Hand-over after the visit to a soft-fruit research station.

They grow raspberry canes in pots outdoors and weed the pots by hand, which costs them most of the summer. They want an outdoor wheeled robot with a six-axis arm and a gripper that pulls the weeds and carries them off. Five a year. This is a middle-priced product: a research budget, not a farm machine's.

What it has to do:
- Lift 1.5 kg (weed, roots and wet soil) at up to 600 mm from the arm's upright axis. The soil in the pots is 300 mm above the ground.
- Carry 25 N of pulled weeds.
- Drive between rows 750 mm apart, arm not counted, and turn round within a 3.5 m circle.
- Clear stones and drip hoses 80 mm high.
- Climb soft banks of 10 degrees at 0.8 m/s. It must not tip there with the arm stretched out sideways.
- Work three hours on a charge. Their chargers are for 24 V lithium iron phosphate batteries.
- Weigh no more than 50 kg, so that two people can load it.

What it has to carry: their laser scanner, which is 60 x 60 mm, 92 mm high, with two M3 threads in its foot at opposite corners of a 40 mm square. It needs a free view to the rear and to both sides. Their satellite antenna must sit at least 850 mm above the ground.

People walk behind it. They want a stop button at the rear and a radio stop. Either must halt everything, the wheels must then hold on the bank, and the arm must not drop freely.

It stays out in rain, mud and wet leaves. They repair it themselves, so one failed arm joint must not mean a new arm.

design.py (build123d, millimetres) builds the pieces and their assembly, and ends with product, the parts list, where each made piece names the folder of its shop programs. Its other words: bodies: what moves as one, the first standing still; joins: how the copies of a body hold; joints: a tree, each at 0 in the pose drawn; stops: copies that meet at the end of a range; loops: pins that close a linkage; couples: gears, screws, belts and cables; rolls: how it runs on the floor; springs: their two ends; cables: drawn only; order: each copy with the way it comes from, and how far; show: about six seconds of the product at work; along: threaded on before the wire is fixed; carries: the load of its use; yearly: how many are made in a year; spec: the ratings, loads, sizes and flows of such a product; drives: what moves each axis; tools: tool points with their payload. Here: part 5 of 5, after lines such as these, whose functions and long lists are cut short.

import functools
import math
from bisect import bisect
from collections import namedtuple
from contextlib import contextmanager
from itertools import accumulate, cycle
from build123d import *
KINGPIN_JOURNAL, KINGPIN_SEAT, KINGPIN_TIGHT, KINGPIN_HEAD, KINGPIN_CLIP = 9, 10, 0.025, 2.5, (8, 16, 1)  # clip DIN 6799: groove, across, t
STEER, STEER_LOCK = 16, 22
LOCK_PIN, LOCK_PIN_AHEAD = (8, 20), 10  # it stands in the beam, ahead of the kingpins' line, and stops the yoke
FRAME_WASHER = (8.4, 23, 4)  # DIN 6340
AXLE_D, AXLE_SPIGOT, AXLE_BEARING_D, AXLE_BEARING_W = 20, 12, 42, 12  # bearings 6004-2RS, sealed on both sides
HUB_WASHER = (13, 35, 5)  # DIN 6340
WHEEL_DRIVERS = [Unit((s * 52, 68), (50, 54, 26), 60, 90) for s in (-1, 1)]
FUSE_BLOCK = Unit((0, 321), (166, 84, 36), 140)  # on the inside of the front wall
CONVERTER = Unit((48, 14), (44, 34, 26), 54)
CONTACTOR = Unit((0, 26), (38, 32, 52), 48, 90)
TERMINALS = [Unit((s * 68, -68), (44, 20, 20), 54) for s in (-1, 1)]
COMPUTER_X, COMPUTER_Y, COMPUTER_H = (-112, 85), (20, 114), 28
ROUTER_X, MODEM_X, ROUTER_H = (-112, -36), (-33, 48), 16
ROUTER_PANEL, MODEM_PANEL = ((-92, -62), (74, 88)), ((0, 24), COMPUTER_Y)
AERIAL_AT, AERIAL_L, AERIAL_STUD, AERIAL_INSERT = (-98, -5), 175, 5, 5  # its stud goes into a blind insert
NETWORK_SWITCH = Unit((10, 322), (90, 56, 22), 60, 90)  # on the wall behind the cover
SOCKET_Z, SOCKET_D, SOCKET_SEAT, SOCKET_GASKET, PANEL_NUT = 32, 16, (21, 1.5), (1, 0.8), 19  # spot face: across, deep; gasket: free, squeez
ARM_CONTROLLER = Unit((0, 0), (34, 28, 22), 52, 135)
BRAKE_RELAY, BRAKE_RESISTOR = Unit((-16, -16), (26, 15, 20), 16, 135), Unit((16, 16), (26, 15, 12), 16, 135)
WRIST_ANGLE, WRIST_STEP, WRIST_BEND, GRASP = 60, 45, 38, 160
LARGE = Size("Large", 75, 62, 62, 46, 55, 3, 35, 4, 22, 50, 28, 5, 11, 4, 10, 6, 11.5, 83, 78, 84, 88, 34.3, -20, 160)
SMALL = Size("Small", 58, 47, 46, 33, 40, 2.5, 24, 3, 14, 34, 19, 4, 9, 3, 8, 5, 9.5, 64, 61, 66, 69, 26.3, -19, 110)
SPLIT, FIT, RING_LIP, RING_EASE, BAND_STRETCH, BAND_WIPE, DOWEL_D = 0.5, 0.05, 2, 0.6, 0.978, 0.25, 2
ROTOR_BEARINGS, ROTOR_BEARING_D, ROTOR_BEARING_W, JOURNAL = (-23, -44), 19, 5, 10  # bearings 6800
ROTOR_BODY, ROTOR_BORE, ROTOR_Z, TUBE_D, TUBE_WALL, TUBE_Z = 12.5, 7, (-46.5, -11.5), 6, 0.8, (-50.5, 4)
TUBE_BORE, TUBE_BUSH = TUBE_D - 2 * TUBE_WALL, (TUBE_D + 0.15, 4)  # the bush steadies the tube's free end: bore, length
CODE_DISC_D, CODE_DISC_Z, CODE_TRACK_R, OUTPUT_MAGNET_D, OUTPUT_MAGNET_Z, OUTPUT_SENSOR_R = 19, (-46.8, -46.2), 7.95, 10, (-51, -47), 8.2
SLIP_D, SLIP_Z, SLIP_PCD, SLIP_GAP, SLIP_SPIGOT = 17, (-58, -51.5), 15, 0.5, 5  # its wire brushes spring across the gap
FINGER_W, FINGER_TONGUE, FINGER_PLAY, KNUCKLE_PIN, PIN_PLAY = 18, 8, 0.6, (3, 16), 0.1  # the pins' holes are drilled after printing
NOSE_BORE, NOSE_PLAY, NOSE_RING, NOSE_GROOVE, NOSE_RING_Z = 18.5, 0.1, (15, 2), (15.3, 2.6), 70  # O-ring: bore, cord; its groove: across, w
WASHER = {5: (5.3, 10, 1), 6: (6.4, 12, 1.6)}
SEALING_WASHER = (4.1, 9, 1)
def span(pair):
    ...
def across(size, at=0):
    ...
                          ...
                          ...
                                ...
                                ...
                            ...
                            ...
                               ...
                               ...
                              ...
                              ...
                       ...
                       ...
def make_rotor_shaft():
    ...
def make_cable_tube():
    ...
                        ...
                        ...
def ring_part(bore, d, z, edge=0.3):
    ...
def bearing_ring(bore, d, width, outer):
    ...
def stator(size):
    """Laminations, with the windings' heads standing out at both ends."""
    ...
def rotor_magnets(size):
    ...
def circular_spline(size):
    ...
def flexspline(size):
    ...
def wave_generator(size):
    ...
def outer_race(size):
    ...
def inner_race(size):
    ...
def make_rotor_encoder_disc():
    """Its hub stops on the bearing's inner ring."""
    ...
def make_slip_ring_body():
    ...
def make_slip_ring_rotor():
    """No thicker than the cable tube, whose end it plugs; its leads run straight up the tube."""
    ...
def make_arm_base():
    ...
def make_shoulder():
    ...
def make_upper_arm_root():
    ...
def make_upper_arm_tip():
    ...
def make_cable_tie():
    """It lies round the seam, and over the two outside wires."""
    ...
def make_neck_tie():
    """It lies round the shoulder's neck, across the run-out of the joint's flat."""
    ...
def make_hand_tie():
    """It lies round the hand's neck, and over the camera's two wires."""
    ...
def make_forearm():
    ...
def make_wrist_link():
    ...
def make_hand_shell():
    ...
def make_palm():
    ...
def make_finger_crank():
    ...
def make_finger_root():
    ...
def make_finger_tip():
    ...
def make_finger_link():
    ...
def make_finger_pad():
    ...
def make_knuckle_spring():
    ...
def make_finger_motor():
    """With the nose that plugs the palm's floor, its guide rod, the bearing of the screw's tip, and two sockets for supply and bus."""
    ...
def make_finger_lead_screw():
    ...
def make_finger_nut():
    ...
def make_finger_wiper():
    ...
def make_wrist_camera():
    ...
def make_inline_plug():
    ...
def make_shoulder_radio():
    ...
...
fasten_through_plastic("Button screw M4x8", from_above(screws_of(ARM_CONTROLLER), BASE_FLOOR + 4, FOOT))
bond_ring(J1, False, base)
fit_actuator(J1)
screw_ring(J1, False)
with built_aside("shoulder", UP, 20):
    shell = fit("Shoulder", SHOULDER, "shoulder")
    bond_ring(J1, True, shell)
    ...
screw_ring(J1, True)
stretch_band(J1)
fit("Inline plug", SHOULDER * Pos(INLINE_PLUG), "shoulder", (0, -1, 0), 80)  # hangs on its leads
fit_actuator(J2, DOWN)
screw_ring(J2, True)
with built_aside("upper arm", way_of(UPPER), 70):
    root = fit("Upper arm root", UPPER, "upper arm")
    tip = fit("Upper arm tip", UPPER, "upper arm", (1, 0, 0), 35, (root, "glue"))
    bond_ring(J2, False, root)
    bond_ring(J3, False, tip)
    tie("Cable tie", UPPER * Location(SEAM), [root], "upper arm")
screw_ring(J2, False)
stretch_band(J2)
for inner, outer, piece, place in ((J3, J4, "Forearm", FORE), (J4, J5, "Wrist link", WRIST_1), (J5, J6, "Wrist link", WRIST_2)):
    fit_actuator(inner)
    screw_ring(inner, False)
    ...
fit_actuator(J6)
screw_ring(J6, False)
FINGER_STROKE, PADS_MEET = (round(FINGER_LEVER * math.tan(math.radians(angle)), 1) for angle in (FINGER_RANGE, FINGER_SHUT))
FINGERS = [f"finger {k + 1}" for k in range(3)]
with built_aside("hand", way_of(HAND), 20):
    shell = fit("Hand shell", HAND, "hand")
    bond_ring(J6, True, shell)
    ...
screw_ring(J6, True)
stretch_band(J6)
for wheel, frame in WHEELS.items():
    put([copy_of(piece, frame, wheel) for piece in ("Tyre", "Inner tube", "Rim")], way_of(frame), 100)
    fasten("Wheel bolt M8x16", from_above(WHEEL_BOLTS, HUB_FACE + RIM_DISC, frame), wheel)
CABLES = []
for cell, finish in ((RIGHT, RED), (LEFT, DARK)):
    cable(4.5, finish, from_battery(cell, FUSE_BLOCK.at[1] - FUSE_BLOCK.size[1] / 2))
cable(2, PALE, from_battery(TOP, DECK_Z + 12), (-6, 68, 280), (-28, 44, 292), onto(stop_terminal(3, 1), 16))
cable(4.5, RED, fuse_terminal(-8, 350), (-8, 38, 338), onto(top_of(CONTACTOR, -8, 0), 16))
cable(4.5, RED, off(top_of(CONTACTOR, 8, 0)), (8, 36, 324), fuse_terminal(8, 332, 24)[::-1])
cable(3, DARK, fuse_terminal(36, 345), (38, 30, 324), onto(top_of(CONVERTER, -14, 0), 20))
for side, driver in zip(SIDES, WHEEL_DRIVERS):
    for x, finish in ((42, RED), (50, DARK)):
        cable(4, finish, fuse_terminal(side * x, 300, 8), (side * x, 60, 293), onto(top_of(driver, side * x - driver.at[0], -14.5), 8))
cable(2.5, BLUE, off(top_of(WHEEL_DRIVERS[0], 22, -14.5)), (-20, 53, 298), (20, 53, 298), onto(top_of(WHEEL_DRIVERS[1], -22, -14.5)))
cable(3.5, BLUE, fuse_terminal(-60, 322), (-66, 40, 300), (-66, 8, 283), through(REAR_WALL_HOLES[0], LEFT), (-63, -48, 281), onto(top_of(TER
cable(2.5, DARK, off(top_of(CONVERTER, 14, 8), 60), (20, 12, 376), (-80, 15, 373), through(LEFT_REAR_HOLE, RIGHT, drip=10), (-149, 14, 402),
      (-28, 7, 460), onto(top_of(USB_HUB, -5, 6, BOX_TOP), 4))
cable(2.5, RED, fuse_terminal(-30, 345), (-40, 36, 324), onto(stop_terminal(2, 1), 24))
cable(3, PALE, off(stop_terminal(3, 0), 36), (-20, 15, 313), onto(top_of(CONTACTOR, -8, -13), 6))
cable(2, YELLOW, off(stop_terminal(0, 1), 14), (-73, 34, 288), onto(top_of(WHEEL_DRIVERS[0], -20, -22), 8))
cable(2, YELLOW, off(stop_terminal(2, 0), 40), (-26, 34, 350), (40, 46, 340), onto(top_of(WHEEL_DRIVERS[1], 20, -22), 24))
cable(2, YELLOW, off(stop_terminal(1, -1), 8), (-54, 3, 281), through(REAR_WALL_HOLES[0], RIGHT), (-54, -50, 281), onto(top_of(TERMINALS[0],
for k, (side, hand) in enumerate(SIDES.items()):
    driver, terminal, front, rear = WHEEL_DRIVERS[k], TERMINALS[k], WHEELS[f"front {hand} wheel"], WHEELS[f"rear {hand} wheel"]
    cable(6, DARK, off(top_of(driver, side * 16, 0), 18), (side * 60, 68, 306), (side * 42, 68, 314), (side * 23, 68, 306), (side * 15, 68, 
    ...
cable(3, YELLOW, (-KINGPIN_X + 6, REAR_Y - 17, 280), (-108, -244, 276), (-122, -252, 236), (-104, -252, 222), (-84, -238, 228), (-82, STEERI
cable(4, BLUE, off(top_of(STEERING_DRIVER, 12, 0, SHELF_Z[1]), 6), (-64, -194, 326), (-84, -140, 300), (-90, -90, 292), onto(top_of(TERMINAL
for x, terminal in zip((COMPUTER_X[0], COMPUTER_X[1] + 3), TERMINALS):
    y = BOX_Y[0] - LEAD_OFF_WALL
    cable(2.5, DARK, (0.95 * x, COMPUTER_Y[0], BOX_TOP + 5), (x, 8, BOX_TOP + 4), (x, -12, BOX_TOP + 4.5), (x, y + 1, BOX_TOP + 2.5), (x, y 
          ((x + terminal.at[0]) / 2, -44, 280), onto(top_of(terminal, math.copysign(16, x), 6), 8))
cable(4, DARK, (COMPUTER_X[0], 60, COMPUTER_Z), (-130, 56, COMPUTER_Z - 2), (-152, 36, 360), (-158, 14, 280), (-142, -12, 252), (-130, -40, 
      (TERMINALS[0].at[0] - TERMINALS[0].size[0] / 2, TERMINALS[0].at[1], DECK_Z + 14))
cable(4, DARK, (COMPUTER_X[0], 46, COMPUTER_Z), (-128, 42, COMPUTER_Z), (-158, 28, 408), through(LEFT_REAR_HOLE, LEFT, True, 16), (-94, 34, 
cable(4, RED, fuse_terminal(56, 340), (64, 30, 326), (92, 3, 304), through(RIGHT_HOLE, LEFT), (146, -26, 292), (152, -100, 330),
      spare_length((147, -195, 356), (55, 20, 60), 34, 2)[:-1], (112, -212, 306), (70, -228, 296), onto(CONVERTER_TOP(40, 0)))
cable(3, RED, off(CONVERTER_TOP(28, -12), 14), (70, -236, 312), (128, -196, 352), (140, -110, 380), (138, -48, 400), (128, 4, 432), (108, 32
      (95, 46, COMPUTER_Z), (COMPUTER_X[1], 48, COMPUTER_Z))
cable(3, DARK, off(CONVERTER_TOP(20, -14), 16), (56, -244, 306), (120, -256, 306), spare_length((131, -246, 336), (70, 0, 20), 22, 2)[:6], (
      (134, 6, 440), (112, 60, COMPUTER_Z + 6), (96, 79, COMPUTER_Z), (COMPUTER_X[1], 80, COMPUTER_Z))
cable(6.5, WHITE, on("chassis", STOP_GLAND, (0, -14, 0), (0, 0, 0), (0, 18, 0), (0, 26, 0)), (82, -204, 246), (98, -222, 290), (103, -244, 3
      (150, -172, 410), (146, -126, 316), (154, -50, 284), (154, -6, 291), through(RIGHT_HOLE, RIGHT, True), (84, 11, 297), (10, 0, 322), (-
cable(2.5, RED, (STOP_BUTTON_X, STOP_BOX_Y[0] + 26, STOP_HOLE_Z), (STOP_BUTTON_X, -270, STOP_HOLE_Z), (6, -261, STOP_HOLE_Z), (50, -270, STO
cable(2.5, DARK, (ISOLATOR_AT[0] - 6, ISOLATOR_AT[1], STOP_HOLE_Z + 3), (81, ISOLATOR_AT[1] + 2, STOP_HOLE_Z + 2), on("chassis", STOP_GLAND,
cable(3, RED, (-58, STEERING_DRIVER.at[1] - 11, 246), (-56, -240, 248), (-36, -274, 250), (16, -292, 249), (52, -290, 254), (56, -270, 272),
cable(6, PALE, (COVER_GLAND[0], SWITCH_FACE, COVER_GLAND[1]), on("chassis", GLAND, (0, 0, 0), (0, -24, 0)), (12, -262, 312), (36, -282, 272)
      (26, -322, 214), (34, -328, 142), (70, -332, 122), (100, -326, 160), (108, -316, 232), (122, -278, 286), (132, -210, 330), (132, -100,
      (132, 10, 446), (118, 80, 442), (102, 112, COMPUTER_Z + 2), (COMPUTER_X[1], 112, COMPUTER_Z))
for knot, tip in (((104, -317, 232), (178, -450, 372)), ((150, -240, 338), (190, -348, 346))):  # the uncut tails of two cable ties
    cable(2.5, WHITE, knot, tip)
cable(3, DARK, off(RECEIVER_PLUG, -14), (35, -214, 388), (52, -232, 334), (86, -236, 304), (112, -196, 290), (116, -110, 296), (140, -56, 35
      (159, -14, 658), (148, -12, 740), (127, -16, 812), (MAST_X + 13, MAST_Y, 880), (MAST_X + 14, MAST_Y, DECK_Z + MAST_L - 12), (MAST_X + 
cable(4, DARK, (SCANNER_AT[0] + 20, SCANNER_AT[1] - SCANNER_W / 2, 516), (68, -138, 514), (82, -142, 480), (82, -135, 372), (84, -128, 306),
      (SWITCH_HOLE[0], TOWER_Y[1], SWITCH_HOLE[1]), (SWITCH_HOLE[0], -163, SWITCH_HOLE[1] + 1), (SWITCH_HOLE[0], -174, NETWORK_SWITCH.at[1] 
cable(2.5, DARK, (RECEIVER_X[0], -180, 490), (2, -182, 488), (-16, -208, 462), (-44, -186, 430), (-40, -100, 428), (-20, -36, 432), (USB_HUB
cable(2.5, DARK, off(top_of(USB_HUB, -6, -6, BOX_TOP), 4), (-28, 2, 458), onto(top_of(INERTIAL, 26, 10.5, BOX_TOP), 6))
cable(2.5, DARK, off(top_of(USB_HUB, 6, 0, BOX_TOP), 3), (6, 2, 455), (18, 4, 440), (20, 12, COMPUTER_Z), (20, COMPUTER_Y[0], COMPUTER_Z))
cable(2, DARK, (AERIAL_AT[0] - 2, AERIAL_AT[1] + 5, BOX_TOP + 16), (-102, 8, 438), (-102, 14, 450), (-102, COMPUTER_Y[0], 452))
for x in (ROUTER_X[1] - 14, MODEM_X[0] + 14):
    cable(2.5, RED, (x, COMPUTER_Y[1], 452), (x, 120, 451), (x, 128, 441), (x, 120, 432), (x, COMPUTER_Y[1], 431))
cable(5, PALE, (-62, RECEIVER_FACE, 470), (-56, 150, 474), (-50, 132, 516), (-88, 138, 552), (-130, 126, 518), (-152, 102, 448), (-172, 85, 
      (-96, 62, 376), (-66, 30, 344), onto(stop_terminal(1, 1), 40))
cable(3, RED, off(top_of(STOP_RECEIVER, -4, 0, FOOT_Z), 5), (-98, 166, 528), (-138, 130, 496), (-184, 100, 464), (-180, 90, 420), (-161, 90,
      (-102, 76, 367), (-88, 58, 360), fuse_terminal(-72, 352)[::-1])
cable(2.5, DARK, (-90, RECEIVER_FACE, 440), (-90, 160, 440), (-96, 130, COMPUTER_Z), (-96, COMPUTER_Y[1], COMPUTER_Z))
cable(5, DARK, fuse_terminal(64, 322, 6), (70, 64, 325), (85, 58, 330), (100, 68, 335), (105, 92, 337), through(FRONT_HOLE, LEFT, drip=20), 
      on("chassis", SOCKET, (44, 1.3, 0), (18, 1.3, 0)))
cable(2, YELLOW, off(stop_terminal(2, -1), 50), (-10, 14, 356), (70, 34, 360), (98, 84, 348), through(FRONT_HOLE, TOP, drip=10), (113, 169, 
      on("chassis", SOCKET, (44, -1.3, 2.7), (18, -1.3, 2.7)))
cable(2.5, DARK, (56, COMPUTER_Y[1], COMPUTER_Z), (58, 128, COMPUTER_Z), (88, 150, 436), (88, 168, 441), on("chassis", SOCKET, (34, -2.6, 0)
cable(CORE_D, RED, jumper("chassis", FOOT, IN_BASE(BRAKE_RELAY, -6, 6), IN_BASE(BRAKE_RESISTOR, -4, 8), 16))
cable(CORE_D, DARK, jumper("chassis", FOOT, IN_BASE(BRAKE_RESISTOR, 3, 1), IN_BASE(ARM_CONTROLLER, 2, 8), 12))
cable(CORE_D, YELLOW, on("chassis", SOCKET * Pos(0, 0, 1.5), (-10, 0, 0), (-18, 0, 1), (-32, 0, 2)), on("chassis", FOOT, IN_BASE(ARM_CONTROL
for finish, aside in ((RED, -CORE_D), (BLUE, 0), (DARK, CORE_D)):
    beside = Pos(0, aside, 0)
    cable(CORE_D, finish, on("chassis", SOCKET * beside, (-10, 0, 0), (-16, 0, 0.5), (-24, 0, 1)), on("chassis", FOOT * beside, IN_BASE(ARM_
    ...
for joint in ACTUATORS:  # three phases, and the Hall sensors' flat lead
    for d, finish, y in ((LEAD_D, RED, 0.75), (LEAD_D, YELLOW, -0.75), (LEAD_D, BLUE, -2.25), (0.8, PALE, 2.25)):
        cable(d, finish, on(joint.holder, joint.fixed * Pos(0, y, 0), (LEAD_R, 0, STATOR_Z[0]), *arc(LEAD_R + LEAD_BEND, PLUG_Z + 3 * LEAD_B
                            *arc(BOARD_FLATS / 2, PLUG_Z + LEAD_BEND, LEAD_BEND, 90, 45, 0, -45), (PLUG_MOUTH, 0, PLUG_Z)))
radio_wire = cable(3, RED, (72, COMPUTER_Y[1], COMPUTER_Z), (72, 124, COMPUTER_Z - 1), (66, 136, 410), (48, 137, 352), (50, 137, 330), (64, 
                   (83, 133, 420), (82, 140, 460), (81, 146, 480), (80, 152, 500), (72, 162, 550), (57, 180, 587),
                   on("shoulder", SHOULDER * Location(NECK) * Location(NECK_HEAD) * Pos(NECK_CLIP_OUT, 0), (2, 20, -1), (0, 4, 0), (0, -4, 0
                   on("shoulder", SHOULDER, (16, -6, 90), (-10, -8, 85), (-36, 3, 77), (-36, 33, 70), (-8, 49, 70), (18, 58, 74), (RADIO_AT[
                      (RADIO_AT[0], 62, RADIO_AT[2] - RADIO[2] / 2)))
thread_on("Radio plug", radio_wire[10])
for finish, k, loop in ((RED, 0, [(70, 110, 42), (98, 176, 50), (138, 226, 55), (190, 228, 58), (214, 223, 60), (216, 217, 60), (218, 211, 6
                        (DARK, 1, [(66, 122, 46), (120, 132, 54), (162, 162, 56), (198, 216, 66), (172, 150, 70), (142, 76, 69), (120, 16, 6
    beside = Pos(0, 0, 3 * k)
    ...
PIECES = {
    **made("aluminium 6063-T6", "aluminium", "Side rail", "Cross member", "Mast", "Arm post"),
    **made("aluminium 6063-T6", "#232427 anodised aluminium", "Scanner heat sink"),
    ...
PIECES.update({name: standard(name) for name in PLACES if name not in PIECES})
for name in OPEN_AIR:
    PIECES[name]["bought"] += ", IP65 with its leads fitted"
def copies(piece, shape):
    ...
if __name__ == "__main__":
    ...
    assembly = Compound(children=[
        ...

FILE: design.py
        *copies("Kingpin", make_kingpin()),  # Kingpin
        *copies("Steering arm", make_steering_arm()),  # Steering arm
        *copies("Track rod", make_track_rod()),  # Track rod
        *copies("Battery tray", make_battery_tray()),  # Battery tray
        *copies("Deck", make_deck()),  # Deck
        *copies("Main enclosure", make_main_enclosure()),  # Main enclosure
        *copies("Mast", make_mast()),  # Mast
        *copies("Basket hoop", make_basket_hoop()),  # Basket hoop
        *copies("Basket cross wire", make_basket_cross_wire()),  # Basket cross wire
        *copies("Basket long wire", make_basket_long_wire()),  # Basket long wire
        *copies("Basket hanger", make_basket_hanger()),  # Basket hanger
        *copies("Basket liner", make_basket_liner()),  # Basket liner
        *copies("Enclosure lid", make_enclosure_lid()),  # Enclosure lid
        *copies("Rear enclosure", make_rear_enclosure()),  # Rear enclosure
        *copies("Scanner bracket", make_scanner_bracket()),  # Scanner bracket
        *copies("Scanner heat sink", make_scanner_heat_sink()),  # Scanner heat sink
        *copies("Rear cover", make_rear_cover()),  # Rear cover
        *copies("Rear cover gasket", make_rear_cover_gasket()),  # Rear cover gasket
        *copies("Arm post", make_arm_post()),  # Arm post
        *copies("Foot plate", make_foot_plate()),  # Foot plate
        *copies("Post plate", make_post_plate()),  # Post plate
        *copies("Arm base", make_arm_base()),  # Arm base
        *copies("Large housing ring", make_large_housing_ring()),  # Large housing ring
        *copies("Large housing", make_large_housing()),  # Large housing
        *copies("Rotor shaft", make_rotor_shaft()),  # Rotor shaft
        *copies("Large end plate", make_large_end_plate()),  # Large end plate
        *copies("Large output flange", make_large_output_flange()),  # Large output flange
        *copies("Cable tube", make_cable_tube()),  # Cable tube
        *copies("Drive board", make_drive_board()),  # Drive board
        *copies("Shoulder", make_shoulder()),  # Shoulder
        *copies("Large output ring", make_large_output_ring()),  # Large output ring
        *copies("Large band", make_large_band()),  # Large band
        *copies("Upper arm root", make_upper_arm_root()),  # Upper arm root
        *copies("Upper arm tip", make_upper_arm_tip()),  # Upper arm tip
        *copies("Forearm", make_forearm()),  # Forearm
        *copies("Small housing ring", make_small_housing_ring()),  # Small housing ring
        *copies("Small housing", make_small_housing()),  # Small housing
        *copies("Small end plate", make_small_end_plate()),  # Small end plate
        *copies("Small output flange", make_small_output_flange()),  # Small output flange
        *copies("Wrist link", make_wrist_link()),  # Wrist link
        *copies("Small output ring", make_small_output_ring()),  # Small output ring
        *copies("Small band", make_small_band()),  # Small band
        *copies("Hand shell", make_hand_shell()),  # Hand shell
        *copies("Palm", make_palm()),  # Palm
        *copies("Finger crank", make_finger_crank()),  # Finger crank
        *copies("Finger root", make_finger_root()),  # Finger root
        *copies("Finger tip", make_finger_tip()),  # Finger tip
        *copies("Finger link", make_finger_link()),  # Finger link
        *copies("Thermal pad", make_thermal_pad()),  # Thermal pad
        *copies("Enclosure gasket", make_enclosure_gasket()),  # Enclosure gasket
        *copies("Finger pad", make_finger_pad()),  # Finger pad
        *copies("Slot nut M6", slot_nut(6, 7.8, 2.2, 15, 7, 9, 16)),  # Slot nut M6
        *copies("Kingpin bush", make_kingpin_bush()),  # Kingpin bush
        *copies("Stop button", make_stop_button()),  # Stop button
        *copies("Panel nut M16", nut(16, PANEL_NUT, 4)),  # Panel nut M16
        *copies("Isolator", make_isolator()),  # Isolator
        *copies("Steering driver", make_steering_driver()),  # Steering driver
        *copies("Rear converter", make_rear_converter()),  # Rear converter
        *copies("Hub key", parallel_key(*AXLE_KEYS[0])),  # Hub key
        *copies("Motor key", parallel_key(*AXLE_KEYS[1])),  # Motor key
        *copies("Hub washer", washer(*HUB_WASHER)),  # Hub washer
        *copies("Wheel gearmotor", make_wheel_gearmotor()),  # Wheel gearmotor
        *copies("Wheel gearmotor output", make_wheel_gearmotor_output()),  # Wheel gearmotor output
        *copies("Steering gearmotor", make_steering_gearmotor()),  # Steering gearmotor
        *copies("Steering gearmotor shaft", make_steering_shaft()),  # Steering gearmotor shaft
        *copies("Steering encoder cap", make_steering_encoder_cap()),  # Steering encoder cap
        *copies("Rod end", make_rod_end()),  # Rod end
        *copies("Rod end ball", make_rod_end_ball()),  # Rod end ball
        *copies("Battery", make_battery()),  # Battery
        *copies("Battery strap", make_battery_strap()),  # Battery strap
        *copies("Grommet", make_grommet()),  # Grommet
        *copies("Triple grommet", make_triple_grommet()),  # Triple grommet
        *copies("Wheel driver", eared_unit(WHEEL_DRIVERS[0], fins=6)),  # Wheel driver
        *copies("Fuse block", cased_unit(FUSE_BLOCK)),  # Fuse block
        *copies("Converter", eared_unit(CONVERTER, fins=7)),  # Converter
        *copies("Contactor", eared_unit(CONTACTOR)),  # Contactor
        *copies("Terminal block", eared_unit(TERMINALS[0], fins=3)),  # Terminal block
        *copies("Cable duct", make_cable_duct()),  # Cable duct
        *copies("Lead clip", make_lead_clip()),  # Lead clip
        *copies("GNSS antenna", make_gnss_antenna()),  # GNSS antenna
        *copies("Inertial sensor", make_inertial_sensor()),  # Inertial sensor
        *copies("USB hub", make_usb_hub()),  # USB hub
        *copies("Aerial", make_aerial()),  # Aerial
        *copies("Computer", flat_unit(COMPUTER_X, COMPUTER_H)),  # Computer
        *copies("Router", flat_unit(ROUTER_X, ROUTER_H, ROUTER_PANEL)),  # Router
        *copies("Radio modem", flat_unit(MODEM_X, ROUTER_H, MODEM_PANEL)),  # Radio modem
        *copies("Stack strap", make_stack_strap()),  # Stack strap
        *copies("Laser scanner", make_laser_scanner()),  # Laser scanner
        *copies("GNSS receiver", make_gnss_receiver()),  # GNSS receiver
        *copies("Network switch", cased_unit(NETWORK_SWITCH)),  # Network switch
        *copies("Stop receiver", make_stop_receiver()),  # Stop receiver
        *copies("Arm socket", make_arm_socket()),  # Arm socket
        *copies("Arm controller", eared_unit(ARM_CONTROLLER)),  # Arm controller
        *copies("Brake relay", cased_unit(BRAKE_RELAY)),  # Brake relay
        *copies("Brake resistor", cased_unit(BRAKE_RESISTOR)),  # Brake resistor
        *copies("Socket gasket", washer(SOCKET_D, 20, SOCKET_GASKET[0])),  # Socket gasket
        *copies("Breather drain", make_breather_drain()),  # Breather drain
        *copies("Frame washer", washer(*FRAME_WASHER)),  # Frame washer
        *copies("Sealing washer M4", washer(*SEALING_WASHER)),  # Sealing washer M4
        *copies("Large stator", stator(LARGE)),  # Large stator
        *copies("Large rotor", rotor_magnets(LARGE)),  # Large rotor
        *copies("Rotor encoder disc", make_rotor_encoder_disc()),  # Rotor encoder disc

        *copies("Wave spring", washer(16, 18.8, 0.5)),  # Wave spring
        *copies("Tube bush", washer(TUBE_BUSH[0], ROTOR_BORE + 0.06, TUBE_BUSH[1])),  # Tube bush
        *copies("Large wave generator", wave_generator(LARGE)),  # Large wave generator
        *copies("Large flexspline", flexspline(LARGE)),  # Large flexspline
        *copies("Large circular spline", circular_spline(LARGE)),  # Large circular spline
        *copies("Large crossed-roller outer ring", outer_race(LARGE)),  # Large crossed-roller outer ring
        *copies("Large crossed-roller inner ring", inner_race(LARGE)),  # Large crossed-roller inner ring
        *copies("Tube liner", washer(TUBE_BORE - 0.4, TUBE_BORE + 0.06, span(TUBE_Z) - SLIP_SPIGOT + 1)),  # Tube liner
        *copies("Output encoder magnet", ring_part(TUBE_D + FIT, OUTPUT_MAGNET_D, OUTPUT_MAGNET_Z)),  # Output encoder magnet
        *copies("Slip ring body", make_slip_ring_body()),  # Slip ring body
        *copies("Slip ring rotor", make_slip_ring_rotor()),  # Slip ring rotor
        *copies("Shoulder radio", make_shoulder_radio()),  # Shoulder radio
        *copies("Inline plug", make_inline_plug()),  # Inline plug
        *copies("Cable tie", make_cable_tie()),  # Cable tie
        *copies("Neck tie", make_neck_tie()),  # Neck tie
        *copies("Hand tie", make_hand_tie()),  # Hand tie
        *copies("Wire splice", ring_part(2.5, 5, across(12))),  # Wire splice
        *copies("Radio plug", ring_part(3, 8, across(40), 1)),  # Radio plug
        *copies("Small stator", stator(SMALL)),  # Small stator
        *copies("Small rotor", rotor_magnets(SMALL)),  # Small rotor
        *copies("Small wave generator", wave_generator(SMALL)),  # Small wave generator
        *copies("Small flexspline", flexspline(SMALL)),  # Small flexspline
        *copies("Small circular spline", circular_spline(SMALL)),  # Small circular spline
        *copies("Small crossed-roller outer ring", outer_race(SMALL)),  # Small crossed-roller outer ring
        *copies("Small crossed-roller inner ring", inner_race(SMALL)),  # Small crossed-roller inner ring
        *copies("Wrist camera", make_wrist_camera()),  # Wrist camera
        *copies("Finger motor", make_finger_motor()),  # Finger motor
        *copies("Finger lead screw", make_finger_lead_screw()),  # Finger lead screw
        *copies("Finger nut", make_finger_nut()),  # Finger nut
        *copies("Finger wiper", make_finger_wiper()),  # Finger wiper
        *copies("Finger seal", o_ring(*NOSE_RING)),  # Finger seal
        *copies("Finger pivot screw", make_finger_pivot_screw()),  # Finger pivot screw
        *copies("Knuckle pin", dowel(*KNUCKLE_PIN)),  # Knuckle pin
        *copies("Knuckle spring", make_knuckle_spring()),  # Knuckle spring
        *copies("Tyre", make_tyre()),  # Tyre
        *copies("Inner tube", make_inner_tube()),  # Inner tube
        *copies("Rim", make_rim()),  # Rim
        *copies("Button screw M8x50, thread lock", button_screw(8, 50)),  # Button screw M8x50, thread lock
        *copies("Button screw M6x16, thread lock", button_screw(6, 16)),  # Button screw M6x16, thread lock
        *copies("Cable gland", make_cable_gland()),  # Cable gland
        *copies("Gland nut", nut(12, 18, 6)),  # Gland nut
        *copies("Tapping screw 2.9x13", tapping_screw(13)),  # Tapping screw 2.9x13
        *copies("Tapping screw 2.9x16", tapping_screw(16)),  # Tapping screw 2.9x16
        *copies("Dowel 5x12", dowel(5, 12)),  # Dowel 5x12
        *copies("Countersunk screw M6x20, thread lock", countersunk_screw(6, 20)),  # Countersunk screw M6x20, thread lock
        *copies("Cap screw M4x12, thread lock", cap_screw(4, 12)),  # Cap screw M4x12, thread lock
        *copies("Button screw M6x25, thread lock", button_screw(6, 25)),  # Button screw M6x25, thread lock
        *copies("Button screw M6x14, thread lock", button_screw(6, 14)),  # Button screw M6x14, thread lock
        *copies("Axle bearing outer ring", bearing_ring(AXLE_D, AXLE_BEARING_D, AXLE_BEARING_W, True)),  # Axle bearing outer ring
        *copies("Axle bearing inner ring", bearing_ring(AXLE_D, AXLE_BEARING_D, AXLE_BEARING_W, False)),  # Axle bearing inner ring
        *copies("Lock nut M12", nut(12, 18, 10.8, 14.4)),  # Lock nut M12
        *copies("Cap screw M5x25, thread lock", cap_screw(5, 25)),  # Cap screw M5x25, thread lock
        *copies("Countersunk screw M6x14, thread lock", countersunk_screw(6, 14)),  # Countersunk screw M6x14, thread lock
        *copies("Kingpin clip", e_clip(*KINGPIN_CLIP)),  # Kingpin clip
        *copies("Dowel 8x20", dowel(*LOCK_PIN)),  # Dowel 8x20
        *copies("Set screw M4x12, thread lock", set_screw(4, 12)),  # Set screw M4x12, thread lock
        *copies("Cap screw M4x10, thread lock", cap_screw(4, 10)),  # Cap screw M4x10, thread lock
        *copies("Thin nut M8", nut(8, 13, 4)),  # Thin nut M8
        *copies("Cap screw M8x30", cap_screw(8, 30)),  # Cap screw M8x30
        *copies("Lock nut M8", nut(8, 13, 6.8, 9.2)),  # Lock nut M8
        *copies("Button screw M6x10, thread lock", button_screw(6, 10)),  # Button screw M6x10, thread lock
        *copies("Button screw M4x8, nylon patch", button_screw(4, 8)),  # Button screw M4x8, nylon patch
        *copies("Button screw M4x10, nylon patch", button_screw(4, 10)),  # Button screw M4x10, nylon patch
        *copies("Lock nut M5", nut(5, 8, 4.7, 6.2)),  # Lock nut M5
        *copies("Button screw M5x35", button_screw(5, 35)),  # Button screw M5x35
        *copies("Washer M6", washer(*WASHER[6])),  # Washer M6
        *copies("Button screw M6x25, nylon patch", button_screw(6, 25)),  # Button screw M6x25, nylon patch
        *copies("Button screw M5x20", button_screw(5, 20)),  # Button screw M5x20
        *copies("Washer M5", washer(*WASHER[5])),  # Washer M5
        *copies("Aerial insert", ring_part(4, AERIAL_INSERT, (-AERIAL_STUD, 0), 0.1)),  # Aerial insert
        *copies("Cap screw M3x20, thread lock", cap_screw(3, 20)),  # Cap screw M3x20, thread lock
        *copies("Cap screw M4x12, nylon patch", cap_screw(4, 12)),  # Cap screw M4x12, nylon patch
        *copies("Cap screw M5x12, thread lock", cap_screw(5, 12)),  # Cap screw M5x12, thread lock
        *copies("Rotor bearing outer ring", bearing_ring(JOURNAL, ROTOR_BEARING_D, ROTOR_BEARING_W, True)),  # Rotor bearing outer ring
        *copies("Rotor bearing inner ring", bearing_ring(JOURNAL, ROTOR_BEARING_D, ROTOR_BEARING_W, False)),  # Rotor bearing inner ring
        *copies("Cap screw M2.5x8, thread lock", cap_screw(2.5, 8)),  # Cap screw M2.5x8, thread lock
        *copies("Dowel 2x6", dowel(2, 6)),  # Dowel 2x6
        *copies("Countersunk screw M4x10, thread lock", countersunk_screw(4, 10)),  # Countersunk screw M4x10, thread lock
        *copies("Cap screw M2.5x20, thread lock", cap_screw(2.5, 20)),  # Cap screw M2.5x20, thread lock
        *copies("Cap screw M3x8, thread lock", cap_screw(3, 8)),  # Cap screw M3x8, thread lock
        *copies("Countersunk screw M3x8, thread lock", countersunk_screw(3, 8)),  # Countersunk screw M3x8, thread lock
        *copies("Lock nut M4", nut(4, 7, 3.2, 5)),  # Lock nut M4
        *copies("Wheel bolt M8x16, thread lock", hex_bolt(8, 16, 13, 5.3)),  # Wheel bolt M8x16, thread lock
    ])

ROLLING = list(WHEELS)
GRIP = {finger + " drive": PADS_MEET for finger in FINGERS}
RELEASE = {finger + " drive": -FINGER_STROKE + 1 for finger in FINGERS}
product = {
    "name": "Weeding rover: outdoor wheeled robot with a six-axis arm and gripper",
    "yearly": 5,
    "pieces": PIECES,
    "bodies": BODIES,
    "joins": JOINS,
    "joints": JOINTS,
    "loops": LOOPS,
    "stops": STOPS,
    "springs": SPRINGS,
    "couples": COUPLES,
    "drives": DRIVES,
    "tools": [{"on": "Palm-1", "at": spot(HAND, (0, 0, GRASP)), "payload_kg": 1.5}],
    "carries": [{"on": ["Basket liner-1"], "newtons": 25}],
    "rolls": {"along": [0, 1, 0], "wheels": [[wheel, f"Tyre-{k + 1}"] for k, wheel in enumerate(ROLLING)]},
    "cables": CABLES,
    "order": ORDER,
    "show": [{"move": {"steering": -STEER, **RELEASE}, "seconds": 0.7},
             {"move": {"roll": 300}, "seconds": 1.2},
             {"move": {"J2": 16, "J3": -22, "J5": 25, "J6": 14}, "seconds": 0.9},
             {"move": GRIP, "seconds": 0.5},
             {"move": {"J2": -40, "J3": 15, "J6": 45}, "seconds": 1},
             {"move": {"J1": -167, "J2": -46, "J3": 59, "J4": 90, "J5": 45}, "seconds": 2},
             {"move": RELEASE, "seconds": 0.5}],
    "spec": {"grams": 43000, "volts": 24, "watts": 150, "run_hours": 3, "use": "outdoor"},  # mass, power and hours are estimates
}
